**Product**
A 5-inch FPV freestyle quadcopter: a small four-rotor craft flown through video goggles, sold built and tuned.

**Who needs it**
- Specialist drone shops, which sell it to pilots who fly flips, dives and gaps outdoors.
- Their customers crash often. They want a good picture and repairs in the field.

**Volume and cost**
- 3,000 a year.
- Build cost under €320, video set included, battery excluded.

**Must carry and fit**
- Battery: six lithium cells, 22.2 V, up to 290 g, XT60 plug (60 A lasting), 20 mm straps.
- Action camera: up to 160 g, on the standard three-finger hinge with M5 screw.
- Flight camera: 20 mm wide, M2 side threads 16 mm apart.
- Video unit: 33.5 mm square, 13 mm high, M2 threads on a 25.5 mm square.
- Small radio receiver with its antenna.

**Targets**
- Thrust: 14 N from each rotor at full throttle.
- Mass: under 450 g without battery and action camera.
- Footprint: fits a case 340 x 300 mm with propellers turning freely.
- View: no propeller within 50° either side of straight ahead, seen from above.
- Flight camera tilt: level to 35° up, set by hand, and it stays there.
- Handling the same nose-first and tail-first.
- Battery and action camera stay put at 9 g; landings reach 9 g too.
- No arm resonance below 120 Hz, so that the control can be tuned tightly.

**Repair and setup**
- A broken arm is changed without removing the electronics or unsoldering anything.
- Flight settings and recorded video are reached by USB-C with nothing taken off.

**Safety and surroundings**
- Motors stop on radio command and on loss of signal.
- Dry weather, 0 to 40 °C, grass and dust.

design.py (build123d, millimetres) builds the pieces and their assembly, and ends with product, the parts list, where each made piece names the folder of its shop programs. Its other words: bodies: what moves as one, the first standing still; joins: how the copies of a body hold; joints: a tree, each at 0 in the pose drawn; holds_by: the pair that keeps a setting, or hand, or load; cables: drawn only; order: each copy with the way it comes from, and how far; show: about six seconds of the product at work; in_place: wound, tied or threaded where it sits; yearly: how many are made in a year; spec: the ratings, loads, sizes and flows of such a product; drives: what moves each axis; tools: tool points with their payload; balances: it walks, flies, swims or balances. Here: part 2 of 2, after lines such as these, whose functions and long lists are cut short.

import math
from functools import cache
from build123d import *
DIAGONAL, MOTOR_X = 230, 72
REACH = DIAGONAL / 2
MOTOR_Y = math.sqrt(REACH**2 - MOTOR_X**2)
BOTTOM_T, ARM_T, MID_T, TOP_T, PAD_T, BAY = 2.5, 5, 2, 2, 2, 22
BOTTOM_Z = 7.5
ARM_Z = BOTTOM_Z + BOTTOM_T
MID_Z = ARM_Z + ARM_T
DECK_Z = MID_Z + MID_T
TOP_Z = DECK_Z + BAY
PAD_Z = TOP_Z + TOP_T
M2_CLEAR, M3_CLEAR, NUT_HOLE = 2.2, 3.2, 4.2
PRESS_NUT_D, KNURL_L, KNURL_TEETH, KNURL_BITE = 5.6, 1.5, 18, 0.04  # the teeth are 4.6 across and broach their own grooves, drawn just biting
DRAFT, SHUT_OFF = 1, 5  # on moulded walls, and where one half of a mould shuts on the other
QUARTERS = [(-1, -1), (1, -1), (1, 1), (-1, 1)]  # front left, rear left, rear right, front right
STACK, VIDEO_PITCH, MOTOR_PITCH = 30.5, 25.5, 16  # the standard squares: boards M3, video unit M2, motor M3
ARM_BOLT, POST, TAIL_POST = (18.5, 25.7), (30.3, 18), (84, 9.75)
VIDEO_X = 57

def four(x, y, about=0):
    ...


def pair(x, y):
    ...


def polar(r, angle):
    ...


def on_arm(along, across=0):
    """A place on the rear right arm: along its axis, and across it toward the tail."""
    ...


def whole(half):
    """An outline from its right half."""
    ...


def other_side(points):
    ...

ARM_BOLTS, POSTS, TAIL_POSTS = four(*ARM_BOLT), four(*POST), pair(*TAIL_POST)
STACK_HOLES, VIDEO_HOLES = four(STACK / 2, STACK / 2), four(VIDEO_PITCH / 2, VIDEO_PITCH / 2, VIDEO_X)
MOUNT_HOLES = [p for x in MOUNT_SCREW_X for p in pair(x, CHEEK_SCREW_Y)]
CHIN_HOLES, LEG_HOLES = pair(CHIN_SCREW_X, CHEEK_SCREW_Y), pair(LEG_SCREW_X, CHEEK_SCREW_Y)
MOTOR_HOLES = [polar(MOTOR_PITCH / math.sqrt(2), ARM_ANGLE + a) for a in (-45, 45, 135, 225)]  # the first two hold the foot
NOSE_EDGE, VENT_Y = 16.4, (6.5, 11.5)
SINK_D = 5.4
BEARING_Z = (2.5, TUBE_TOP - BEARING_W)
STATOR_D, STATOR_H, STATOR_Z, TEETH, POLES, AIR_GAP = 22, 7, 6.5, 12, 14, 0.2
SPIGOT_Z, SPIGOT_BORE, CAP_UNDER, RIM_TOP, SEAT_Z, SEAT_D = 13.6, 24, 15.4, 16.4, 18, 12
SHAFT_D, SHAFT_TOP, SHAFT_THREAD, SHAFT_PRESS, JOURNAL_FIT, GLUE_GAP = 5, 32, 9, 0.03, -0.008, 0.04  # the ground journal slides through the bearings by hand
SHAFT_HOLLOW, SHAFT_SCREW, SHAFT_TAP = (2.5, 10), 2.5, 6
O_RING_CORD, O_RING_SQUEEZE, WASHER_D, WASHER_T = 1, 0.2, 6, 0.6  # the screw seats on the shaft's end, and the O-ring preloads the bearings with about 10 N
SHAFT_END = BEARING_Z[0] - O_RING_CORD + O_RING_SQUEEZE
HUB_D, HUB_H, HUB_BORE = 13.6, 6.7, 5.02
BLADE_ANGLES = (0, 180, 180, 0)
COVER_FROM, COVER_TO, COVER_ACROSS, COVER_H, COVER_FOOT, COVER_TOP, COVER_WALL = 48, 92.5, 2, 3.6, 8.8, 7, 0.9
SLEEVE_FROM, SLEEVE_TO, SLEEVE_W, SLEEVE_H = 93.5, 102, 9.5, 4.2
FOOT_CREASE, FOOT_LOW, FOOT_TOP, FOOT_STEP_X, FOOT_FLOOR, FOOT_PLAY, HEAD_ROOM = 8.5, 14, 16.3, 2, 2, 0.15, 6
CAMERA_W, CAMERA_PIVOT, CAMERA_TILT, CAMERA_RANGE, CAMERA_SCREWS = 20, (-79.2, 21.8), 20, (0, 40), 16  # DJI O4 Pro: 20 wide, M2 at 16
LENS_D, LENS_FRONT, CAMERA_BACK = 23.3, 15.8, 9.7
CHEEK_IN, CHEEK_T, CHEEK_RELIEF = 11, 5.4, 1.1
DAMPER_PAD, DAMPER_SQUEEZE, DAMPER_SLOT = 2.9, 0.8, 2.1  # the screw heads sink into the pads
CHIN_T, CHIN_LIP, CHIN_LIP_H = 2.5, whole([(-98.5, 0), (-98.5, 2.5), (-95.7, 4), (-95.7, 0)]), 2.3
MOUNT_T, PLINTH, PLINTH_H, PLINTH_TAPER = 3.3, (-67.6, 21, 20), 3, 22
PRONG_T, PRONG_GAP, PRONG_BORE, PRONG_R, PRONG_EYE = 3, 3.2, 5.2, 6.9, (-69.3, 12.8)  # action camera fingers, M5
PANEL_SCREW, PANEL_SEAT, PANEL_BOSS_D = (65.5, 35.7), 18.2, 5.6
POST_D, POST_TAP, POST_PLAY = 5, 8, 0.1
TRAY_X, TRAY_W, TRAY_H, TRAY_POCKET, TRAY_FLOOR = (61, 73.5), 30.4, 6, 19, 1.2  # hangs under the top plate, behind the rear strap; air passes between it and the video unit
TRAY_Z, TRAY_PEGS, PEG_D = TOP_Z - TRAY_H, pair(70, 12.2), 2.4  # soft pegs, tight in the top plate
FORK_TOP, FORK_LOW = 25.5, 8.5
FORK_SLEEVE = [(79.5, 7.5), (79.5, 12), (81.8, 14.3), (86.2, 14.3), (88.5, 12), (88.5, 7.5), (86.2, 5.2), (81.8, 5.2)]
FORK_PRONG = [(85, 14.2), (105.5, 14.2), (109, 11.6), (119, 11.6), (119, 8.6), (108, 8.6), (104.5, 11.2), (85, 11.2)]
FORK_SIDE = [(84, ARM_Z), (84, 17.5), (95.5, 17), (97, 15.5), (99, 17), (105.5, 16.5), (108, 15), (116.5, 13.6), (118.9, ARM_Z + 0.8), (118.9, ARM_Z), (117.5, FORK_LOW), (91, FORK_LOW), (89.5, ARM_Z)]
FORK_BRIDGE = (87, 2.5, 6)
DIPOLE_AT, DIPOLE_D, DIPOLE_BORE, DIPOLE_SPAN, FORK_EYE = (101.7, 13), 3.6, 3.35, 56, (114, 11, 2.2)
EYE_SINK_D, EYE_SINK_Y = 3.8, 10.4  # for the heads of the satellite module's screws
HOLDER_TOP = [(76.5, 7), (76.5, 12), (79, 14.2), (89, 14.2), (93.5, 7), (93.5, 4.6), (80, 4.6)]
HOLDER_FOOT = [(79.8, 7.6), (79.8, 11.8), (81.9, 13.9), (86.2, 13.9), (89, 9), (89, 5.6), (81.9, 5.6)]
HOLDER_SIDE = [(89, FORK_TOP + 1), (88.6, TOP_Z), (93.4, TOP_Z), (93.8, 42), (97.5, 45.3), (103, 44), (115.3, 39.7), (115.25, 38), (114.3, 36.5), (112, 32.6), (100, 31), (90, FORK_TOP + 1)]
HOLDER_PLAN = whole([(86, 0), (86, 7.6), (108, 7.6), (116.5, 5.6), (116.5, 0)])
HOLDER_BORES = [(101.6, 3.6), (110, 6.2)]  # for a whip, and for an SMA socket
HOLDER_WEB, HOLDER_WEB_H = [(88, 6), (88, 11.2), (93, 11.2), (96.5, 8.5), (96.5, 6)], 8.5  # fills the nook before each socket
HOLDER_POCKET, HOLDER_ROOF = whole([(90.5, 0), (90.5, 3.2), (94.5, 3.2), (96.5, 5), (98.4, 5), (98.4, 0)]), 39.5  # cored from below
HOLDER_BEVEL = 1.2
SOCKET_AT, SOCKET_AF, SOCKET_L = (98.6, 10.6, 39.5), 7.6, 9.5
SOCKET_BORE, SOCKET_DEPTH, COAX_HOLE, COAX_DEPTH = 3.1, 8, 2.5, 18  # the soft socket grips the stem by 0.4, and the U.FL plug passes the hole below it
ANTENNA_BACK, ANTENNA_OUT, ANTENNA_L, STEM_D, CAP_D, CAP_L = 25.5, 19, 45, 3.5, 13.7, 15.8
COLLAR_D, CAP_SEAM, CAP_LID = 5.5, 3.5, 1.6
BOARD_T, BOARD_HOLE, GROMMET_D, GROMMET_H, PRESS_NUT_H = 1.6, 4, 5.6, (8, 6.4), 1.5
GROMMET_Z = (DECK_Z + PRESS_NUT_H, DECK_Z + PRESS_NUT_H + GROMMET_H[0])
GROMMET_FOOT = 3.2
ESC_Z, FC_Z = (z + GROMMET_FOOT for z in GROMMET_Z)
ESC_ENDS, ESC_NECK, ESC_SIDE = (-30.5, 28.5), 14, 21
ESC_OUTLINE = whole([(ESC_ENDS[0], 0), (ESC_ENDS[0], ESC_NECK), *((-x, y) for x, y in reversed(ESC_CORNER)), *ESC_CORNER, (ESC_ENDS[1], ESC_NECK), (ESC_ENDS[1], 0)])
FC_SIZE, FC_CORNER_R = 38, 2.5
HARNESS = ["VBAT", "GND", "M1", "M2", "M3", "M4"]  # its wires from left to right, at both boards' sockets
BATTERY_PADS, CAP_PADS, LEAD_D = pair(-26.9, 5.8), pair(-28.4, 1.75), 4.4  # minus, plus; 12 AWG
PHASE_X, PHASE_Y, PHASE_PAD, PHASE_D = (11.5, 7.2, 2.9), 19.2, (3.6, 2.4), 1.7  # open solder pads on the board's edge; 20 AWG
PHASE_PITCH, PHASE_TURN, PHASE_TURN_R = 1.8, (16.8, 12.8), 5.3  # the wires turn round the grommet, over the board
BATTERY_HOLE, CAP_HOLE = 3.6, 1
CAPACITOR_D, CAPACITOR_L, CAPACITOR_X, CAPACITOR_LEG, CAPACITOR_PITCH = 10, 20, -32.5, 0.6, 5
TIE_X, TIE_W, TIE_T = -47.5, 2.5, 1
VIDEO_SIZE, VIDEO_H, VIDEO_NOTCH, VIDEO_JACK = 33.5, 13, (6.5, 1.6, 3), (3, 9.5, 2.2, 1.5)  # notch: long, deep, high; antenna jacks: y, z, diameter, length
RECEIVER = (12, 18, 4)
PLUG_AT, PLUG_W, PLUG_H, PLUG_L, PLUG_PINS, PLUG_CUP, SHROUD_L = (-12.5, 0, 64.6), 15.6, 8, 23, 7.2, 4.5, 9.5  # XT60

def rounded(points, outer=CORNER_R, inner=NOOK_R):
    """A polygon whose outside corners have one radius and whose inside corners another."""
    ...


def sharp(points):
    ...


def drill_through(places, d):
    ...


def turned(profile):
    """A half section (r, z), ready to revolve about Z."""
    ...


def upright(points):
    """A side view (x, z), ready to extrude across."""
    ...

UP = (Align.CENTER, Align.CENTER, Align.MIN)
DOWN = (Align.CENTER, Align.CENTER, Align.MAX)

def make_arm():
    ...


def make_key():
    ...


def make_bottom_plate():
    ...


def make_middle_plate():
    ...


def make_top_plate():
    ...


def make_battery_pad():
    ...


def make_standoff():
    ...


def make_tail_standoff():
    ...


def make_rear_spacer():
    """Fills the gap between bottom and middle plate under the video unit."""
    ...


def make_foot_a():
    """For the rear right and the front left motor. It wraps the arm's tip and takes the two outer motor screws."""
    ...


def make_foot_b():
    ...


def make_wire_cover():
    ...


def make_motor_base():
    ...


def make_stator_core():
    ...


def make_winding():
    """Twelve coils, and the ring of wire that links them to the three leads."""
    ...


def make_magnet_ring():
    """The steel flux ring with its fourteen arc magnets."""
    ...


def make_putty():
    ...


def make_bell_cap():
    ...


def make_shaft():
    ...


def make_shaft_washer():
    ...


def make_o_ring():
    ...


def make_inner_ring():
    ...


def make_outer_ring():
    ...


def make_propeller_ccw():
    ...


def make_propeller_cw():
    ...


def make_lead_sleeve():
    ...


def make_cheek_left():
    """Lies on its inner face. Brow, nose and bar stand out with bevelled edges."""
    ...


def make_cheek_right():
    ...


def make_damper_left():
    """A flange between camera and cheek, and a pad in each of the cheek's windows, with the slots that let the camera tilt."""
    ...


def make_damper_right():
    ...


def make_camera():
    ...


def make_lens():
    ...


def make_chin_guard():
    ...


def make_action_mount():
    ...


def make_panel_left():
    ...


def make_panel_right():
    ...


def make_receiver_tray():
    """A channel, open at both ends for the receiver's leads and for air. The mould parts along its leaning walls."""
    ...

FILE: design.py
def post_bores(z, height):
    with Locations(*((x, y, z) for x, y in TAIL_POSTS)):
        Cone(POST_D / 2 + POST_PLAY / 2, POST_D / 2 + POST_PLAY / 2 + height / 100, height, align=UP, mode=Mode.SUBTRACT)


def fork_bores(side, reach=30):
    """In one prong: the dipole's hole, and the counterbored eye."""
    with BuildPart() as bores:
        for (x, z, d), start in (((*DIPOLE_AT, DIPOLE_BORE), 7), (FORK_EYE, 7), ((*FORK_EYE[:2], EYE_SINK_D), EYE_SINK_Y)):
            with Locations(Location((x, side * start, z), (-90 * side, 0, 0))):
                Cylinder(d / 2, reach, align=UP)
    return bores.part


def make_tail_fork():
    """Carries the receiver's dipole; its tips take a satellite module."""
    x, thick, high = FORK_BRIDGE
    with BuildPart() as fork:
        for prong in (FORK_PRONG, other_side(FORK_PRONG)):
            extrude(Pos(0, 0, ARM_Z) * sharp(prong), FORK_TOP - ARM_Z, taper=DRAFT)
            extrude(Pos(0, 0, ARM_Z) * sharp(prong), FORK_LOW - ARM_Z, taper=DRAFT)
        extrude(upright(FORK_SIDE), 20, both=True, mode=Mode.INTERSECT)
        for sleeve in (FORK_SLEEVE, other_side(FORK_SLEEVE)):
            extrude(Pos(0, 0, ARM_Z) * sharp(sleeve), FORK_TOP - ARM_Z, taper=DRAFT)
        with BuildSketch(Plane.XY.offset(ARM_Z)):
            with Locations((x, 0)):
                Rectangle(thick, 2 * TAIL_POST[1] - POST_D)
        extrude(amount=high, taper=DRAFT)
        post_bores(ARM_Z, FORK_TOP - ARM_Z)
        add([fork_bores(-1), fork_bores(1)], mode=Mode.SUBTRACT)
    return fork.part


def antenna_plane(side):
    """At the mouth of a socket, its z along the antenna: leaning back, and out to that side."""
    x, y, z = SOCKET_AT
    back, out = math.radians(ANTENNA_BACK), math.radians(ANTENNA_OUT)
    way = Vector(math.sin(back) * math.cos(out), side * math.sin(out), math.cos(back) * math.cos(out))
    return Plane((x, side * y, z), x_dir=(math.cos(back), 0, -math.sin(back)), z_dir=way)


def holder_blank():
    with BuildPart() as holder:
        extrude(Pos(0, 0, 46) * sharp(HOLDER_PLAN), -21, taper=DRAFT)
        extrude(upright(HOLDER_SIDE), 20, both=True, mode=Mode.INTERSECT)
        chamfer(holder.edges().filter_by(lambda edge: abs(edge.center().Y) > 5 and edge.center().X > HOLDER_SIDE[4][0] and edge.center().Z > TOP_Z + 1.5), HOLDER_BEVEL)
        for hand in (list, other_side):
            loft([Pos(0, 0, FORK_TOP) * sharp(hand(HOLDER_FOOT)), Pos(0, 0, TOP_Z) * sharp(hand(HOLDER_TOP))], ruled=True)
            extrude(Pos(0, 0, TOP_Z) * sharp(hand(HOLDER_WEB)), -HOLDER_WEB_H, taper=DRAFT)
        for side in (-1, 1):
            with BuildSketch(antenna_plane(side)):
                RegularPolygon(SOCKET_AF / 2, 6, major_radius=False)
            extrude(amount=-SOCKET_L)
        post_bores(FORK_TOP, TOP_Z - FORK_TOP)
        extrude(Pos(0, 0, FORK_TOP) * sharp(HOLDER_POCKET), HOLDER_ROOF - FORK_TOP, taper=DRAFT, mode=Mode.SUBTRACT)
        for x, d in HOLDER_BORES:
            with Locations((x, 0, FORK_TOP)):
                Cone(d / 2 - 0.2, d / 2, 21, align=UP, mode=Mode.SUBTRACT)
    return holder.part


def make_antenna_holder():
    blank = holder_blank()
    with BuildPart() as holder:
        add(blank)
        with Locations(antenna_plane(-1), antenna_plane(1)):
            Cylinder(SOCKET_BORE / 2, SOCKET_DEPTH, align=DOWN, mode=Mode.SUBTRACT)
            Cylinder(COAX_HOLE / 2, COAX_DEPTH, align=DOWN, mode=Mode.SUBTRACT)
    return holder.part


def make_video_antenna():
    r, neck = CAP_D / 2, ANTENNA_L - CAP_L
    with BuildPart() as antenna:
        revolve(turned([(0, -SOCKET_DEPTH), (STEM_D / 2, -SOCKET_DEPTH), (STEM_D / 2, neck - 2.5), (COLLAR_D / 2, neck - 1.5), (COLLAR_D / 2, neck), (r, neck), (r, ANTENNA_L), (0, ANTENNA_L)]))
        fillet(antenna.edges().filter_by(GeomType.CIRCLE).filter_by(lambda e: e.radius > r - 0.2), 1)
        for z in (neck + CAP_SEAM, ANTENNA_L - CAP_LID):
            revolve(turned([(r - 0.25, z), (r + 0.1, z - 0.25), (r + 0.1, z + 0.25)]), mode=Mode.SUBTRACT)
        with Locations((0, 0, ANTENNA_L)), PolarLocations(r, 4, start_angle=45):
            Box(1.6, 0.5, CAP_LID, align=DOWN, mode=Mode.SUBTRACT)
    return antenna.part


def make_dipole():
    with BuildPart() as dipole:
        half = DIPOLE_SPAN / 2
        revolve(sharp([(0, -half), (1.3, -half), (1.3, 3 - half), (1.1, 3 - half), (1.1, -16), (DIPOLE_D / 2, -15), (DIPOLE_D / 2, 15), (1.1, 16), (1.1, half - 3), (1.3, half - 3), (1.3, half), (0, half)]),
                Axis.Y)
        extrude(rounded(whole([(-9, 0), (-9, 2.5), (-1.5, 6.5), (2.4, 6.5), (2.4, 0)])), 2.2, both=True)
    return dipole.part


# ================================================================ electrics
def esc_sketch():
    return rounded(ESC_OUTLINE, 1, 1)


def make_speed_controller():
    with BuildPart() as board:
        extrude(esc_sketch(), BOARD_T)
        drill_through(STACK_HOLES, BOARD_HOLE)
        drill_through(CAP_PADS, CAP_HOLE)
        drill_through(BATTERY_PADS, BATTERY_HOLE)
    return board.part


def fc_sketch():
    return rounded(four(FC_SIZE / 2, FC_SIZE / 2), FC_CORNER_R)


def make_flight_controller():
    with BuildPart() as board:
        extrude(fc_sketch(), BOARD_T)
        drill_through(STACK_HOLES, BOARD_HOLE)
    return board.part


def make_grommet(height):
    r, low = GROMMET_D / 2, GROMMET_FOOT
    with BuildPart() as grommet:
        revolve(turned([(1.5, 0), (r - 0.5, 0), (r, 0.5), (r, low), (BOARD_HOLE / 2, low), (BOARD_HOLE / 2, low + BOARD_T), (r, low + BOARD_T), (r, height - 0.5), (r - 0.5, height),
                        (1.5, height)]))
    return grommet.part


def make_capacitor():
    """Lies along x with its origin on the end that the legs leave; they are bent up to the board."""
    axis_z = ARM_Z + CAPACITOR_D / 2
    under, top = ESC_Z - 2 - axis_z, ESC_Z + BOARD_T + 0.8 - axis_z
    with BuildPart() as capacitor:
        Cylinder(CAPACITOR_D / 2, CAPACITOR_L, rotation=(0, -90, 0), align=UP)
        fillet(capacitor.edges().filter_by(GeomType.CIRCLE), 0.7)
        for x, y in CAP_PADS:
            root = math.copysign(CAPACITOR_PITCH / 2, y)
            with BuildLine() as leg:
                FilletPolyline((-1, root, 0), (1.8, root, 0), (x - CAPACITOR_X, y, under), (x - CAPACITOR_X, y, top), radius=1)
            with BuildSketch(Plane((-1, root, 0), z_dir=(1, 0, 0))):
                Circle(CAPACITOR_LEG / 2)
            sweep(path=leg.wire())
    return capacitor.part


def make_cable_tie():
    """Round the capacitor and the strip of bottom plate between the two vents."""
    r, y = CAPACITOR_D / 2, VENT_Y[0]
    centre = ARM_Z + r
    lean = math.degrees(math.atan2(ARM_Z - centre, y) + math.acos(r / math.hypot(y, ARM_Z - centre)))
    with BuildSketch(Plane.YZ) as band:
        with BuildLine():
            arc = CenterArc((0, centre), r, lean, 180 - 2 * lean)
            Polyline(arc @ 1, (-y, ARM_Z), (-y, BOTTOM_Z), (y, BOTTOM_Z), (y, ARM_Z), arc @ 0)
        bundle = make_face()
        offset(amount=TIE_T)
        add(bundle, mode=Mode.SUBTRACT)
    with BuildPart() as tie:
        extrude(band.sketch, TIE_W / 2, both=True)
        with Locations((0, 0, centre + r + TIE_T / 4)):
            Box(4.5, 4.5, 3.5, align=UP)
    return tie.part


def make_video_unit():
    side = VIDEO_SIZE / 2
    with BuildPart() as unit:
        extrude(rounded(four(side, side), 2), VIDEO_H)
        chamfer(unit.edges().group_by(Axis.Z)[-1], 0.6)
        for j in (-1, 1):
            with Locations((0, j * side, 7.6)), GridLocations(1.6, 0, 17, 1):
                Box(0.8, 3, 4.2, mode=Mode.SUBTRACT)
        with BuildSketch(Plane.XZ.offset(side)):
            with Locations((0.5, 2.7)):
                RectangleRounded(9.4, 3.7, 1.6)
        extrude(amount=-6, mode=Mode.SUBTRACT)
        with Locations(*four(side - VIDEO_NOTCH[0] / 2, side - VIDEO_NOTCH[1] / 2)):
            Box(*VIDEO_NOTCH, align=UP, mode=Mode.SUBTRACT)
        y, z, d, length = VIDEO_JACK
        with Locations(*(Location((side, j * y, z), (0, 90, 0)) for j in (-1, 1))):
            Cylinder(d / 2, length, align=UP)
        with Locations(*four(VIDEO_PITCH / 2, VIDEO_PITCH / 2)):
            Cylinder(1, 4, align=UP, mode=Mode.SUBTRACT)
    return unit.part


def make_video_port():
    """The video unit's USB-C socket."""
    with BuildPart() as port:
        with BuildSketch(Plane.XZ.offset(VIDEO_SIZE / 2)):
            with Locations((0.5, 2.7)):
                RectangleRounded(9.4, 3.7, 1.6)
        extrude(amount=-6)
        with BuildSketch(Plane.XZ.offset(VIDEO_SIZE / 2)):
            with Locations((0.5, 2.7)):
                RectangleRounded(8.4, 2.6, 1.2)
                Rectangle(6.6, 0.7, mode=Mode.SUBTRACT)
        extrude(amount=-5.5, mode=Mode.SUBTRACT)
    return port.part


def make_receiver():
    with BuildPart() as receiver:
        Box(*RECEIVER, align=UP)
        fillet(receiver.edges().filter_by(Axis.Y), 1)
    return receiver.part


def plug_section(x, grow=0):
    """XT60: minus is the pin on the bevelled side, at the left; plus is the pin on the square side."""
    w, h = PLUG_W / 2 + grow, PLUG_H / 2 + grow
    return Plane.YZ.offset(x) * rounded([(w, -h), (w, h), (2.6 - w, h), (-w, h - 2.6), (-w, 2.6 - h), (2.6 - w, -h)], 0.6)


def make_battery_plug():
    with BuildPart() as plug:
        extrude(plug_section(SHROUD_L), PLUG_L - SHROUD_L)
        extrude(plug_section(SHROUD_L, 0.4), 0.8)
        extrude(plug_section(PLUG_L, -0.8), -7.5, mode=Mode.SUBTRACT)
        with Locations(*(Location((SHROUD_L - PLUG_CUP, y, 0), (0, 90, 0)) for _, y in pair(0, PLUG_PINS / 2))):
            Cylinder(3.5 / 2, PLUG_L - SHROUD_L + PLUG_CUP - 1, align=UP)
    return plug.part


def make_plug_shroud():
    with BuildPart() as shroud:
        loft([plug_section(0, -0.6), plug_section(SHROUD_L, -0.1)], ruled=True)
        with Locations(*(Location((0, y, 0), (0, 90, 0)) for _, y in pair(0, PLUG_PINS / 2))):
            Cylinder(LEAD_D / 2, SHROUD_L, align=UP, mode=Mode.SUBTRACT)
    return shroud.part


# ================================================================ standard parts
def hex_socket(af, top, depth):
    extrude(Pos(0, 0, top) * sharp([polar(af / math.sqrt(3), 60 * k) for k in range(6)]), -depth, mode=Mode.SUBTRACT)


@cache
def make_button_screw(d, length):
    head, height, key = {2.5: (4.7, 1.4, 1.5), 3: (5.7, 1.65, 2)}[d]
    with BuildPart() as screw:
        with BuildSketch(Plane.XZ):
            with BuildLine():
                Polyline((d * 0.42, height), (0, height), (0, -length), (d / 2 - 0.3, -length), (d / 2, 0.3 - length), (d / 2, 0), (head / 2, 0), (head / 2, 0.25))
                RadiusArc((d * 0.42, height), (head / 2, 0.25), d)
            make_face()
        revolve()
        hex_socket(key, height, 1.1)
    return screw.part


def make_flat_screw(length):
    with BuildPart() as screw:
        revolve(turned([(0, 0), (SINK_D / 2, 0), (1.5, 1.5 - SINK_D / 2), (1.5, 0.3 - length), (1.2, -length), (0, -length)]))
        hex_socket(2, 0, 1.4)
    return screw.part


def make_cap_screw(length):
    with BuildPart() as screw:
        revolve(turned([(0, 2), (1.7, 2), (1.9, 1.8), (1.9, 0), (1, 0), (1, 0.2 - length), (0.8, -length), (0, -length)]))
        hex_socket(1.5, 2, 1.1)
    return screw.part


def make_panel_screw():
    with BuildPart() as screw:
        revolve(turned([(0, 1.8), (1.4, 1.8), (2.1, 1), (2.1, 0), (1.1, 0), (1.1, -6.2), (0.2, -8), (0, -8)]))
        hex_socket(1.5, 1.8, 1)
    return screw.part


def make_press_nut():
    with BuildPart() as nut:
        Cylinder(PRESS_NUT_D / 2, PRESS_NUT_H, align=UP)
        chamfer(nut.edges().sort_by(Axis.Z)[-1], 0.2)
        extrude(sharp([polar(NUT_HOLE / 2 + (KNURL_BITE, -0.15)[k % 2], 180 * k / KNURL_TEETH) for k in range(2 * KNURL_TEETH)]), -KNURL_L)
        drill_through([(0, 0)], 3)
    return nut.part


def make_stack_nut():
    with BuildPart() as nut:
        extrude(sharp([polar(5.5 / math.sqrt(3), 60 * k) for k in range(6)]), 2.4)
        revolve(turned([(0, 2.4), (2.6, 2.4), (2.6, 3.5), (2.2, 4), (0, 4)]))
        drill_through([(0, 0)], 3)
    return nut.part


def make_propeller_nut():
    with BuildPart() as nut:
        extrude(sharp([polar(8 / math.sqrt(3), 60 * k + 30) for k in range(6)]), 4.7)
        revolve(turned([(0, 0), (5.9, 0), (5.9, 0.7), (3.9, 1.4), (3.9, 5.4), (3.2, 6.1), (0, 6.1)]))
        drill_through([(0, 0)], SHAFT_D)
    return nut.part


# ================================================================ places
FLIP = Rot(180, 0, 0)
ARMS = [Pos(0, 0, ARM_Z) * Rot(0, 0, 180), Pos(0, 0, MID_Z) * FLIP, Pos(0, 0, ARM_Z), Pos(0, 0, MID_Z) * Rot(0, 180, 0)]
HUBS = [(i * MOTOR_X, j * MOTOR_Y) for i, j in QUARTERS]
HEADINGS = [math.degrees(math.atan2(y, x)) for x, y in HUBS]
MOTORS = [Pos(x, y, MID_Z) * Rot(0, 0, a) for (x, y), a in zip(HUBS, HEADINGS)]
ROTORS = [Pos(x, y, MID_Z) * Rot(0, 0, a) for (x, y), a in zip(HUBS, BLADE_ANGLES)]
FEET = [Pos(x, y, 0) * Rot(0, 0, 180 * (x < 0)) for x, y in HUBS]
CAMERA = Pos(CAMERA_PIVOT[0], 0, CAMERA_PIVOT[1]) * Rot(0, CAMERA_TILT, 0)
CAMERA_HEAD_Y = CHEEK_IN + DAMPER_PAD - DAMPER_SQUEEZE


def along_arm(k, along, across, z):
    (i, j), (x, y) = QUARTERS[k], on_arm(along, across)
    return Pos(i * x, j * y, z) * Rot(0, 0, HEADINGS[k])


def motor_screws(holes, z):
    return [Pos(i * (MOTOR_X + x), j * (MOTOR_Y + y), z) * FLIP for i, j in QUARTERS for x, y in holes]


def at(places, z, turn=Rot()):
    return [Pos(x, y, z) * turn for x, y in places]


if __name__ == "__main__":
    arm, press_nut, post, tail_post = make_arm(), make_press_nut(), make_standoff(), make_tail_standoff()
    foot_a, foot_b, cover, sleeve = make_foot_a(), make_foot_b(), make_wire_cover(), make_lead_sleeve()
    base, core, winding, magnets, cap, shaft = make_motor_base(), make_stator_core(), make_winding(), make_magnet_ring(), make_bell_cap(), make_shaft()

    inner, outer, o_ring, washer, putty, prop_nut = make_inner_ring(), make_outer_ring(), make_o_ring(), make_shaft_washer(), make_putty(), make_propeller_nut()
    cw, ccw, stack_nut, antenna = make_propeller_cw(), make_propeller_ccw(), make_stack_nut(), make_video_antenna()
    long_grommet, short_grommet = map(make_grommet, GROMMET_H)
    flat_screw, camera_screw, video_screw, panel_screw = make_flat_screw(8), make_cap_screw(6), make_cap_screw(12), make_panel_screw()
    assembly = Compound(children=[
        Pos(0, 0, BOTTOM_Z) * make_bottom_plate(),  # Bottom plate-1
        Pos(0, 0, ARM_Z) * make_key(),  # Key-1
        *[place * arm for place in ARMS],  # Arm
        Pos(0, 0, ARM_Z) * make_rear_spacer(),  # Rear spacer-1
        Pos(0, 0, MID_Z) * make_middle_plate(),  # Middle plate-1
        *[place * press_nut for place in at(ARM_BOLTS + STACK_HOLES, DECK_Z)],  # Press nut
        *[place * make_button_screw(3, 12) for place in at(ARM_BOLTS, BOTTOM_Z, FLIP)],  # Arm screw
        *[place * make_button_screw(3, 16) for place in at(POSTS, BOTTOM_Z, FLIP)],  # Standoff screw
        *[place * make_button_screw(3, 30) for place in at(STACK_HOLES, BOTTOM_Z, FLIP)],  # Stack screw
        *[place * post for place in at(POSTS, DECK_Z)],  # Standoff
        *[place * tail_post for place in at(TAIL_POSTS, ARM_Z)],  # Tail standoff
        *[place * make_button_screw(3, 8) for place in at(TAIL_POSTS + LEG_HOLES, BOTTOM_Z, FLIP)],  # Frame screw
        Pos(0, 0, TOP_Z) * make_top_plate(),  # Top plate-1
        *[place * flat_screw for place in at(POSTS + TAIL_POSTS, PAD_Z)],  # Top screw
        Pos(0, 0, PAD_Z) * make_battery_pad(),  # Battery pad-1
        *[place * foot_a for place in FEET[0::2]],  # Foot A
        *[place * foot_b for place in FEET[1::2]],  # Foot B
        *[place * make_button_screw(3, 10) for place in motor_screws(MOTOR_HOLES[:2], ARM_Z - FOOT_FLOOR)],  # Foot screw
        *[place * make_button_screw(3, 8) for place in motor_screws(MOTOR_HOLES[2:], ARM_Z)],  # Motor screw
        *[along_arm(k, COVER_FROM, COVER_ACROSS, MID_Z) * cover for k in range(4)],  # Wire cover
        *[along_arm(k, SLEEVE_FROM, COVER_ACROSS / 2, MID_Z) * sleeve for k in range(4)],  # Lead sleeve
        *[place * base for place in MOTORS],  # Motor base
        *[place * Pos(0, 0, STATOR_Z) * core for place in MOTORS],  # Stator core
        *[place * Pos(0, 0, STATOR_Z) * winding for place in MOTORS],  # Stator winding
        *[place * Pos(0, 0, z) * outer for place in MOTORS for z in BEARING_Z],  # Bearing outer ring
        *[place * Pos(0, 0, z) * inner for place in ROTORS for z in BEARING_Z],  # Bearing inner ring
        *[place * shaft for place in ROTORS],  # Motor shaft
        *[place * cap for place in ROTORS],  # Bell cap
        *[place * magnets for place in ROTORS],  # Magnet ring
        *[place * putty for place in ROTORS],  # Balancing putty
        *[place * Pos(0, 0, (SHAFT_END + BEARING_Z[0]) / 2) * o_ring for place in ROTORS],  # Shaft O-ring
        *[place * Pos(0, 0, SHAFT_END - WASHER_T) * washer for place in ROTORS],  # Shaft washer
        *[place * Pos(0, 0, SHAFT_END - WASHER_T) * FLIP * make_button_screw(SHAFT_SCREW, 5) for place in ROTORS],  # Shaft screw
        *[place * Pos(0, 0, SEAT_Z) * cw for place in ROTORS[0::2]],  # Propeller CW
        *[place * Pos(0, 0, SEAT_Z) * ccw for place in ROTORS[1::2]],  # Propeller CCW
        *[place * Pos(0, 0, SEAT_Z + HUB_H) * prop_nut for place in ROTORS],  # Propeller nut
        Pos(0, -CHEEK_IN, 0) * Rot(90, 0, 0) * make_cheek_left(),  # Cheek left-1
        Pos(0, CHEEK_IN, 0) * Rot(90, 0, 0) * make_cheek_right(),  # Cheek right-1
        Pos(0, -CHEEK_IN, 0) * Rot(90, 0, 0) * make_damper_left(),  # Damper left-1
        Pos(0, CHEEK_IN, 0) * Rot(90, 0, 0) * make_damper_right(),  # Damper right-1
        CAMERA * make_camera(),  # Camera-1
        CAMERA * make_lens(),  # Lens-1
        *[CAMERA * Pos(0, j * CAMERA_HEAD_Y, i * CAMERA_SCREWS / 2) * Rot(-90 * j, 0, 0) * camera_screw for i, j in QUARTERS],  # Camera screw
        Pos(0, 0, BOTTOM_Z) * make_chin_guard(),  # Chin guard-1
        Pos(0, 0, PAD_Z) * make_action_mount(),  # Action mount-1
        *[place * make_button_screw(3, 10) for place in at(CHIN_HOLES, BOTTOM_Z - CHIN_T, FLIP) + at(MOUNT_HOLES, PAD_Z + MOUNT_T)],  # Nose screw
        Pos(0, 0, 0) * make_panel_left(),  # Panel left-1
        Pos(0, 0, 0) * make_panel_right(),  # Panel right-1
        *[Pos(PANEL_SCREW[0], j * PANEL_SEAT, PANEL_SCREW[1]) * Rot(-90 * j, 0, 0) * panel_screw for j in (-1, 1)],  # Panel screw
        *[place * long_grommet for place in at(STACK_HOLES, GROMMET_Z[0])],  # Long grommet
        *[place * short_grommet for place in at(STACK_HOLES, GROMMET_Z[1])],  # Short grommet
        Pos(0, 0, ESC_Z) * make_speed_controller(),  # Speed controller-1
        Pos(0, 0, FC_Z) * make_flight_controller(),  # Flight controller-1
        *[place * stack_nut for place in at(STACK_HOLES, GROMMET_Z[1] + GROMMET_H[1])],  # Stack nut
        Pos(CAPACITOR_X, 0, ARM_Z + CAPACITOR_D / 2) * make_capacitor(),  # Capacitor-1
        Pos(TIE_X, 0, 0) * make_cable_tie(),  # Cable tie-1
        Pos(PLUG_AT) * make_battery_plug(),  # Battery plug-1
        Pos(PLUG_AT) * make_plug_shroud(),  # Plug shroud-1
        Pos(VIDEO_X, 0, DECK_Z) * make_video_unit(),  # Video unit-1
        Pos(VIDEO_X, 0, DECK_Z) * make_video_port(),  # Video port-1
        *[place * video_screw for place in at(VIDEO_HOLES, BOTTOM_Z, FLIP)],  # Video screw
        Pos(0, 0, TRAY_Z) * make_receiver_tray(),  # Receiver tray-1
        Pos(sum(TRAY_X) / 2, 0, TRAY_Z + TRAY_FLOOR) * make_receiver(),  # Receiver-1
        Pos(0, 0, 0) * make_tail_fork(),  # Tail fork-1
        Pos(DIPOLE_AT[0], 0, DIPOLE_AT[1]) * make_dipole(),  # Dipole-1
        Pos(0, 0, 0) * make_antenna_holder(),  # Antenna holder-1
        *[antenna_plane(side).location * antenna for side in (-1, 1)],  # Video antenna
    ])


# ================================================================ product
def copies(name, *numbers):
    return [f"{name}-{n}" for n in numbers]


def every(name, count):
    return copies(name, *range(1, count + 1))


def made(folder, material, finish, **more):
    return {"folder": folder, "material": material, "finish": finish, **more}


def bought(name, finish, **more):
    return {"bought": name, "finish": finish, **more}


def thread(male, d, pitch, start, end):
    return {"male": male, "d": d, "pitch": pitch, "from": list(start), "to": list(end)}


def put(names, way=(0, 0, 1), travel=50):
    return {"put": [names] if isinstance(names, str) else names, "from": list(way), "travel": travel}


def cable(d, finish, *points):
    """A cable on the frame that runs smoothly through its points."""
    pts = [Vector(p) for p in points]
    ways = [(pts[min(k + 1, len(pts) - 1)] - pts[max(k - 1, 0)]).normalized() for k in range(len(pts))]
    return {"d": d, "finish": finish, "through": [["frame", [round(v, 2) for v in p], [round(v, 3) for v in w]] for p, w in zip(pts, ways)]}


def loom(colours, *points):
    """Thin silicone wires side by side, at the 1 mm pitch of their plugs."""
    return [cable(0.8, f"{colour} rubber", *((x, y + k - (len(colours) - 1) / 2, z) for x, y, z in points)) for k, colour in enumerate(colours)]


RED, BLACK, SIGNAL = "#e0383c", "black", "#d8d8d0"
CARBON = "carbon fibre laminate"
TPU = "TPU"
CARBON_LOOK, TPU_LOOK, ANODISED = "#2a2a2c plastic", "#1d1d1f plastic", "black anodised"
BELOW, LEFT, RIGHT = (0, 0, -1), (0, -1, 0), (0, 1, 0)
ROTOR_NAMES = ["front left rotor", "rear left rotor", "rear right rotor", "front right rotor"]
PROPELLERS = ["Propeller CW-1", "Propeller CCW-1", "Propeller CW-2", "Propeller CCW-2"]
FOOT_NAMES = ["Foot A-1", "Foot B-1", "Foot A-2", "Foot B-2"]
CAMERA_UNIT, VIDEO_UNIT, STATOR = "DJI O4 Pro camera", "DJI O4 Pro video transmitter 7.4-26.4 V 10 W with USB-C", "wound stator 2207, 12 teeth, 1960 rpm/V, 25.2 V 40 A, of a frameless brushless motor"


def motor_steps(n):
    low, high = 2 * n - 1, 2 * n
    return [{"group": f"bell {n}", "steps": [put(f"Bell cap-{n}"), put(f"Motor shaft-{n}", BELOW), put(f"Magnet ring-{n}", BELOW), put(f"Balancing putty-{n}", BELOW)]},
            {"group": f"motor {n}", "steps": [put(f"Motor base-{n}"), put([f"Bearing outer ring-{low}", f"Bearing inner ring-{low}"], BELOW),
                                              put([f"Bearing outer ring-{high}", f"Bearing inner ring-{high}"]), put([f"Stator core-{n}", f"Stator winding-{n}"]),
                                              put(f"@bell {n}"), put(f"Shaft O-ring-{n}", BELOW), put(f"Shaft washer-{n}", BELOW), put(f"Shaft screw-{n}", BELOW)]},
            put(f"@motor {n}"), put(copies("Motor screw", low, high), BELOW), put(FOOT_NAMES[n - 1], BELOW), put(copies("Foot screw", low, high), BELOW)]


def arm_steps(n):
    """The arm slides in between the plates, its slot along the stack screw, until it butts on the key; the plates carry it while its screw goes in."""
    return [put(f"Arm-{n}", (*polar(1, HEADINGS[n - 1]), 0), 45), put(f"Arm screw-{n}", BELOW)]


def phase_wire(k, n):
    """From the winding, along the arm under its cover, up between standoff and speed controller, round the grommet, and onto its pad from above."""
    (i, j), across = QUARTERS[k], (n - 1) * PHASE_PITCH
    (x, y), r, pad = PHASE_TURN, PHASE_TURN_R + n * PHASE_PITCH, PHASE_X[n]
    lying, over, arc = MID_Z + PHASE_D / 2, ESC_TOP + 2.55, [polar(r, a) for a in (0, 22.5, 45, 67.5, 90)]
    run = [(*on_arm(REACH - 8.3, across), MID_Z + STATOR_Z - 2), (*on_arm(REACH - 11, across + COVER_ACROSS / 4), lying + 1.9), (*on_arm(SLEEVE_TO - 2, across + COVER_ACROSS / 2), lying + 0.9),
           (*on_arm(SLEEVE_FROM + 1, across + COVER_ACROSS * 0.8), lying + 0.6), (*on_arm(COVER_TO - 4, across + COVER_ACROSS), lying + 0.1), (*on_arm(70, across + COVER_ACROSS), lying + 0.1),
           (*on_arm(COVER_FROM + 5, across + COVER_ACROSS), lying + 0.1), (*on_arm(COVER_FROM, across + COVER_ACROSS), lying + 0.4), (*on_arm(43, across + COVER_ACROSS), DECK_Z + 0.5),
           (*on_arm(39, across + COVER_ACROSS), DECK_Z + 0.9), (x + r + 0.55, 26.5 - 0.55 * (n - 1), DECK_Z + 1), (x + r + 0.05, 23.5, DECK_Z + 1.25), (x + r, 20.7, DECK_Z + 2.65),
           (x + r, 18.2, DECK_Z + 5.1), (x + r, 15.6, over - 1.3), *((x + u, y - v, over - 0.2 * (v == 0)) for u, v in arc),
           *((pad + r - u, y - v, over - 0.5 * u / r) for u, v in arc[::-1][n == 0:]), (pad, 16.6, over - 0.65),
           (pad, PHASE_Y + 0.8, ESC_TOP + PHASE_D / 2)]
    return cable(PHASE_D, "black rubber", *((i * a, j * b, c) for a, b, c in run))


def battery_lead(side, finish):
    x, y = BATTERY_PADS[side > 0]
    y0 = side * PLUG_PINS / 2
    return cable(LEAD_D, finish, (PLUG_AT[0] + SHROUD_L - PLUG_CUP, y0, PLUG_AT[2]), (PLUG_AT[0] - 1, y0, PLUG_AT[2]), (-24, y0, 62.4), (-33, y0, 59), (-40.5, side * 3.3, 53), (-44, side * 3, 45.5), (-42, side * 3, 38.5),
                 (-37.5, side * 4, 32.5), (-32, y * 0.9, 28), (x, y, ESC_Z + BOARD_T + LEAD_D / 2))


def antenna_lead(side):
    plane = antenna_plane(side)
    return cable(1.2, "black rubber", *(tuple(plane.from_local_coords((0, 0, -s))) for s in (SOCKET_DEPTH, 12, 15.5)), (88, side * 2.2, 23), (82, side * 2.2, 24), (VIDEO_X + VIDEO_SIZE / 2 + VIDEO_JACK[3], side * VIDEO_JACK[0], DECK_Z + VIDEO_JACK[1]))


FC_TOP, ESC_TOP, RECEIVER_Z = FC_Z + BOARD_T, ESC_Z + BOARD_T, TRAY_Z + TRAY_FLOOR + RECEIVER[2] / 2
product = {
    "name": "5-inch FPV freestyle quadcopter",
    "yearly": 3000,
    "pieces": {
        "Bottom plate": made("bottom_plate", CARBON, CARBON_LOOK),
        "Middle plate": made("middle_plate", CARBON, CARBON_LOOK),
        "Top plate": made("top_plate", CARBON, CARBON_LOOK),
        "Arm": made("arm", CARBON, CARBON_LOOK),
        "Key": made("key", CARBON, CARBON_LOOK),
        "Standoff": made("standoff", "aluminium 6061-T6", ANODISED),
        "Tail standoff": made("tail_standoff", "aluminium 6061-T6", ANODISED),
        "Cheek left": made("cheek_left", "aluminium 7075-T6", ANODISED),
        "Cheek right": made("cheek_right", "aluminium 7075-T6", ANODISED),
        "Damper left": made("damper_left", "silicone", "black rubber"),
        "Damper right": made("damper_right", "silicone", "black rubber"),
        "Battery pad": made("battery_pad", "rubber CR", "#38383a plastic"),
        "Foot A": made("foot_a", TPU, TPU_LOOK),
        "Foot B": made("foot_b", TPU, TPU_LOOK),
        "Chin guard": made("chin_guard", TPU, TPU_LOOK),
        "Action mount": made("action_mount", TPU, TPU_LOOK),
        "Rear spacer": made("rear_spacer", TPU, TPU_LOOK),
        "Receiver tray": made("receiver_tray", TPU, TPU_LOOK),
        "Tail fork": made("tail_fork", TPU, TPU_LOOK),
        "Antenna holder": made("antenna_holder", TPU, TPU_LOOK),
        "Panel left": made("panel_left", "PC", "#c65a30 plastic"),  # both panels are translucent
        "Panel right": made("panel_right", "PC", "#c65a30 plastic"),
        "Wire cover": made("wire_cover", "PC", "#201a1a plastic"),
        "Propeller CW": made("propeller_cw", "PC", "#3c3c3e plastic"),
        "Propeller CCW": made("propeller_ccw", "PC", "#3c3c3e plastic"),
        "Motor base": made("motor_base", "aluminium 7075-T6", ANODISED),
        "Bell cap": made("bell_cap", "aluminium 7075-T6", ANODISED),
        "Motor shaft": made("motor_shaft", "stainless steel 420", "stainless steel"),
        "Speed controller": made("speed_controller", "FR4", "black plastic"),
        "Flight controller": made("flight_controller", "FR4", "black plastic"),
        "Stator core": bought(STATOR, "#5fae84 paint", material="electrical steel M270-35A", grams=7.5),
        "Stator winding": bought(STATOR, "copper", material="copper", grams=5.5),
        "Magnet ring": bought("rotor ring 2207 with 14 N52 arc magnets, of a frameless brushless motor", "#18181a paint", material="mild steel S235", grams=11),
        "Bearing outer ring": bought("BEARING 684", "steel"),
        "Bearing inner ring": bought("BEARING 684", "steel"),
        "Shaft washer": bought("bronze thrust washer 2.7 x 6 x 0.6", "brass", material="phosphor bronze", grams=0.12),
        "Shaft O-ring": bought("ORING 4x1", "black rubber"),
        "Balancing putty": bought("two-part epoxy balancing putty", "#3a6fb0 plastic", material="resin", grams=0.004),
        "Shaft screw": bought("ISO7380 M2.5x5", "steel"),
        "Propeller nut": bought("low flanged nylon-insert lock nut M5, aluminium", "#2c2c2e paint", material="aluminium 7075-T6", grams=0.7, threads=[thread(False, 5, 0.8, (0, 0, 0), (0, 0, 6.1))]),
        "Lead sleeve": bought("heat-shrink sleeve 6 mm", "black rubber", material="rubber", grams=0.1),
        "Press nut": bought("knurled broaching press nut M3 for laminate, knurl 4.6 x 1.5 for a 4.2 hole", "steel", material="stainless steel 303", grams=0.3,
                            threads=[thread(False, 3, 0.5, (0, 0, PRESS_NUT_H), (0, 0, -KNURL_L))]),
        "Stack nut": bought("ISO10511 M3", "blackened steel"),
        "Arm screw": bought("ISO7380 M3x12", "steel"),
        "Standoff screw": bought("ISO7380 M3x16", "steel"),
        "Stack screw": bought("ISO7380 M3x30", "steel"),
        "Frame screw": bought("ISO7380 M3x8", "steel"),
        "Motor screw": bought("ISO7380 M3x8", "steel"),
        "Foot screw": bought("ISO7380 M3x10", "steel"),
        "Nose screw": bought("ISO7380 M3x10", "steel"),
        "Top screw": bought("countersunk socket screw M3x8, small head 5.4", "steel", material="stainless steel 304", grams=0.45, threads=[thread(True, 3, 0.5, (0, 0, -1.2), (0, 0, -8))]),
        "Camera screw": bought("ISO4762 M2x6", "steel"),
        "Video screw": bought("ISO4762 M2x12", "steel"),
        "Panel screw": bought("TAPPING 2.2x8", "steel"),
        "Long grommet": bought("silicone anti-vibration grommet M3 x 8", "black rubber", material="silicone", grams=0.12),
        "Short grommet": bought("silicone anti-vibration grommet M3 x 6.4", "black rubber", material="silicone", grams=0.1),
        "Cable tie": bought("cable tie 2.5 x 100", "black plastic", material="PA6", grams=0.15),
        "Camera": bought(CAMERA_UNIT, "#232325 plastic", material="aluminium A380", grams=15.5,
                         threads=[thread(False, 2, 0.4, (0, j * CAMERA_W / 2, i * CAMERA_SCREWS / 2), (0, j * (CAMERA_W / 2 - 3.5), i * CAMERA_SCREWS / 2)) for i, j in QUARTERS]),
        "Lens": bought(CAMERA_UNIT, "#0b0d14 paint", material="glass", grams=0.5),
        "Video unit": bought(VIDEO_UNIT, "#2b2b2d paint", material="aluminium A380", grams=15.5,
                             threads=[thread(False, 2, 0.4, (x, y, 0), (x, y, 4)) for x, y in four(VIDEO_PITCH / 2, VIDEO_PITCH / 2)]),
        "Video port": bought(VIDEO_UNIT, "steel", material="stainless steel 304", grams=0.5),
        "Video antenna": bought("DJI O4 Pro antenna 5.8 GHz with coaxial stem", "#242426 plastic", material="ABS", grams=2.1),
        "Receiver": bought("ExpressLRS receiver 2.4 GHz 5 V 0.5 W, sleeved", "grey plastic", material="PVC", grams=1.1),
        "Dipole": bought("T dipole antenna 2.4 GHz", "black rubber", material="TPE", grams=1.2),
        "Capacitor": bought("electrolytic capacitor 1000 uF 35 V low ESR, 10 x 20", "black plastic", material="aluminium 1050-H14", grams=2.6),
        "Battery plug": bought("XT60H battery plug 60 A with shroud", "#6c6d70 plastic", material="PA6", grams=3.8),
        "Plug shroud": bought("XT60H battery plug 60 A with shroud", "#a2a4a6 plastic", material="PA6", grams=0.7),
    },
    "bodies": {
        "frame": ["Bottom plate-1"],
        "camera": ["Camera-1", "Lens-1", *every("Camera screw", 4)],
        **{name: [*(f"{piece}-{n}" for piece in ("Motor shaft", "Bell cap", "Magnet ring", "Balancing putty", "Shaft O-ring", "Shaft washer", "Shaft screw", "Propeller nut")),
                  PROPELLERS[n - 1], *copies("Bearing inner ring", 2 * n - 1, 2 * n)] for n, name in enumerate(ROTOR_NAMES, 1)},
    },
    "joins": [
        *([nut, "Middle plate-1", "press"] for nut in every("Press nut", 8)),
        *([f"Bearing outer ring-{n}", f"Motor base-{(n + 1) // 2}", "press"] for n in range(1, 9)),
        *(join for n in range(1, 5) for join in ([f"Stator core-{n}", f"Motor base-{n}", "glue"], [f"Bell cap-{n}", f"Motor shaft-{n}", "press"],
                                                 [f"Magnet ring-{n}", f"Bell cap-{n}", "press"], [f"Balancing putty-{n}", f"Magnet ring-{n}", "glue"])),
        *([f"Wire cover-{n}", f"Arm-{n}", "glue"] for n in range(1, 5)),  # adhesive tape that peels off
        ["Battery pad-1", "Top plate-1", "glue"],  # self-adhesive
        ["Receiver-1", "Receiver tray-1", "glue"],  # foam tape
        ["Receiver tray-1", "Top plate-1", "press"],
        *([panel, name, "snap"] for panel, posts in (("Panel left-1", (1, 2)), ("Panel right-1", (3, 4))) for name in (*copies("Standoff", *posts), "Bottom plate-1")),
        ["Capacitor-1", "Speed controller-1", "solder"],
        *(["Cable tie-1", name, "tie"] for name in ("Capacitor-1", "Bottom plate-1")),
        *([f"Shaft screw-{n}", f"Motor shaft-{n}", "glue"] for n in range(1, 5)),  # thread lock, as on every screw that goes into metal
        ["Dipole-1", "Tail fork-1", "press"],
        *([name, "Antenna holder-1", "press"] for name in every("Video antenna", 2)),
    ],
    "joints": [
        *({"name": name, "type": "hinge", "on": "frame", "moves": name, "at": [x, y, MID_Z + STATOR_Z + STATOR_H / 2], "axis": [0, 0, 1]} for name, (x, y) in zip(ROTOR_NAMES, HUBS)),
        {"name": "camera tilt", "type": "hinge", "on": "frame", "moves": "camera", "at": [CAMERA_PIVOT[0], 0, CAMERA_PIVOT[1]], "axis": [0, 1, 0],
         "range": [a - CAMERA_TILT for a in CAMERA_RANGE], "holds_by": ["Camera-1", "Damper left-1"]},  # both dampers grip it alike, and the four screws add to that
    ],
    # 1960 rpm/V is 4.9 mN m an ampere: 25 A lasting, 40 A peak; 30,000 rpm with the propeller on
    "drives": [{"joint": name, "by": [f"Stator core-{n}", f"Magnet ring-{n}"], "rated": 0.12, "peak": 0.19, "speed": 180000} for n, name in enumerate(ROTOR_NAMES, 1)],
    "tools": [{"on": "Action mount-1", "at": [PRONG_EYE[0], 0, PAD_Z + PRONG_EYE[1]], "payload_kg": 0.16}, {"on": "Battery pad-1", "at": [15, 0, PAD_Z + PAD_T], "payload_kg": 0.29}],
    "balances": True,  # it flies
    # Rails
    #   VBAT 22.2 V (25.2 V full): battery plug, 12 AWG leads, speed controller with its capacitor, ceramics and two 26 V clamps; 0.7 A of it by the harness to the flight controller
    #     The plug sets the craft's lasting 60 A, of which any one motor may take 25 A; hovering takes about 9 A. 4 x 25 A empty the pack within a minute, and 4 x 40 A are a burst of seconds, under the plug's 180 A
    #   10 V 0.1 A and 3.3 V 0.1 A: a 40 V converter (65 V in spikes) and a regulator on the speed controller, for its gate drivers and processors
    #   9 V 1.2 A: 60 V converter on the flight controller, by the five-wire lead to the video unit, which feeds the camera through the coaxial lead
    #   5 V 1 A: 60 V converter on the flight controller, or USB, each through its own diode, for the receiver; 3.3 V 0.3 A from it for processor, gyro, barometer, overlay chip and log memory
    # Each motor: one channel of the speed controller (six 40 V MOSFETs, 25 A lasting, 60 A peak), three 20 AWG wires; its position is sensed from the back voltage
    # Heat: the speed controller's program reads the board's temperature and reduces motor current from 100 °C on
    # Stop: the receiver's disarm or failsafe makes the flight controller cut all four throttle lines of the harness; the plug isolates
    # As on all such craft there is no fuse or switch; the flight controller watches the pack's voltage. The pack and its straps are not fitted
    # Each lead of the flight controller has its own size of plug: receiver 4 pins, video unit 5, harness 6, satellite module 7
    # The harness lies flat and untwisted: the two sockets have their pins in opposite order, so that each wire meets the same net at both ends
    "cables": [
        battery_lead(1, f"{RED} rubber"), battery_lead(-1, f"{BLACK} rubber"),
        *(phase_wire(k, n) for k in range(4) for n in range(3)),
        *loom([{"VBAT": RED, "GND": BLACK}.get(net, SIGNAL) for net in HARNESS], (ESC_ENDS[1] - 0.5, 0, ESC_TOP + 1.4), (32, 0, ESC_TOP + 1), (34.6, 0, FC_Z - 2.9), (32, 0, FC_Z - 0.3),
              (25, 0, FC_Z - 1.1), (18.5, 0, FC_Z - 1.4)),
        *loom([RED, BLACK, SIGNAL, SIGNAL, BLACK], (18.5, -5.5, FC_TOP + 1.4), (25, -5.7, FC_TOP + 1), (33, -6, 29), (VIDEO_X - VIDEO_SIZE / 2, -6, 27)),
        *loom([RED, BLACK, SIGNAL, SIGNAL], (18.5, 6, FC_TOP + 1.4), (27, 5, FC_TOP + 1.8), (42, 1.5, 34.3), (54, 0, RECEIVER_Z - 0.5), (sum(TRAY_X) / 2 - RECEIVER[0] / 2, 0, RECEIVER_Z)),
        cable(1.2, "black rubber", (sum(TRAY_X) / 2 + RECEIVER[0] / 2, 0, RECEIVER_Z), (77, 0, 34.5), (80, 0, 28), (84, 0, 20.5), (89, 0, 17.6), (DIPOLE_AT[0] - 9, 0, DIPOLE_AT[1] + 1)),
        antenna_lead(-1), antenna_lead(1),
        {"d": 2, "finish": "black rubber", "through": [["camera", list((CAMERA * Pos(CAMERA_BACK, 4, 0)).position), [0.94, 0, -0.34]], ["frame", [-60, 8, 23], [0.7, 0.2, 0.7]],
                                                       ["frame", [-46, 10, 33], [0.9, 0, 0.4]], ["frame", [-28, 10, 37], [1, 0, 0]], ["frame", [0, 10, 37], [1, 0, 0]],
                                                       ["frame", [24, 10, 36.5], [1, 0, -0.2]], ["frame", [VIDEO_X - VIDEO_SIZE / 2, 9, 27], [0.9, 0, -0.4]]]},
    ],
    "order": [
        put("Bottom plate-1"), put("Key-1"), {"group": "deck", "steps": [put("Middle plate-1"), put(every("Press nut", 8))]}, put("@deck"),
        put(every("Stack screw", 4), BELOW),  # left half a turn slack until the arms are in
        *(step for n in range(1, 5) for step in arm_steps(n)), put(every("Standoff", 4)), put(every("Standoff screw", 4), BELOW),
        put("Rear spacer-1", (1, 0, 0)), put(["Video unit-1", "Video port-1"]), put(every("Video screw", 4), BELOW),
        put(every("Tail standoff", 2)), put(copies("Frame screw", 1, 2), BELOW),
        *(step for n in range(1, 5) for step in motor_steps(n)),
        put(every("Lead sleeve", 4)),
        {"group": "power board", "steps": [put("Speed controller-1"), put(every("Long grommet", 4)), put("Capacitor-1", BELOW)]}, put("@power board"),
        {"put": ["Cable tie-1"], "in_place": "tied"},
        put(every("Wire cover", 4)),
        {"group": "control board", "steps": [put("Flight controller-1"), put(every("Short grommet", 4))]}, put("@control board"), put(every("Stack nut", 4)),
        put("Tail fork-1"), {"put": ["Dipole-1"], "in_place": "threaded"}, put("Antenna holder-1"),
        *(put(f"Video antenna-{n}", antenna_plane(side).z_dir) for n, side in ((1, -1), (2, 1))),
        {"group": "nose", "steps": [put(["Camera-1", "Lens-1"]), put("Damper left-1", LEFT), put("Damper right-1", RIGHT), put("Cheek left-1", LEFT), put("Cheek right-1", RIGHT),
                                    put(copies("Camera screw", 1, 2), LEFT), put(copies("Camera screw", 3, 4), RIGHT)]},
        put("@nose"), put(copies("Frame screw", 3, 4), BELOW), put("Chin guard-1", BELOW), put(copies("Nose screw", 1, 2), BELOW),
        {"group": "tray", "steps": [put("Receiver tray-1"), put("Receiver-1")]}, {"group": "roof", "steps": [put("Top plate-1"), put("@tray", BELOW)]},
        put("@roof"), put(every("Top screw", 6)), put("Action mount-1"), put(copies("Nose screw", 3, 4, 5, 6)), put("Battery pad-1"), put(["Battery plug-1", "Plug shroud-1"]),
        *({"put": [name], "path": [[0, 11 * side, 0], [0, 0, 50]]} for name, side in (("Panel left-1", -1), ("Panel right-1", 1))),
        put("Panel screw-1", LEFT, 15), put("Panel screw-2", RIGHT, 15),
        put(PROPELLERS), put(every("Propeller nut", 4)),
    ],
    "show": [
        {"move": {"camera tilt": -20}, "seconds": 0.6},
        {"move": {"camera tilt": 20}, "seconds": 0.9},
        {"move": {name: turn * 360 for name, turn in zip(ROTOR_NAMES, (-1, 1, -1, 1))}, "seconds": 1.2},
        {"move": {"camera tilt": 0, **{name: turn * 2880 for name, turn in zip(ROTOR_NAMES, (-1, 1, -1, 1))}}, "seconds": 3.3, "steady": True},
    ],
    # Loads: each rotor's full thrust, and pack and action camera at 9 g
    "spec": {"grams": 490, "volts": 22.2, "loads": [*({"on": f"Motor base-{n}", "newtons": 14, "way": [0, 0, 1]} for n in range(1, 5)),
                                                    {"on": "Battery pad-1", "newtons": 26, "way": [0, 0, -1]}, {"on": "Action mount-1", "newtons": 14, "way": [0, 0, -1]}]},
}
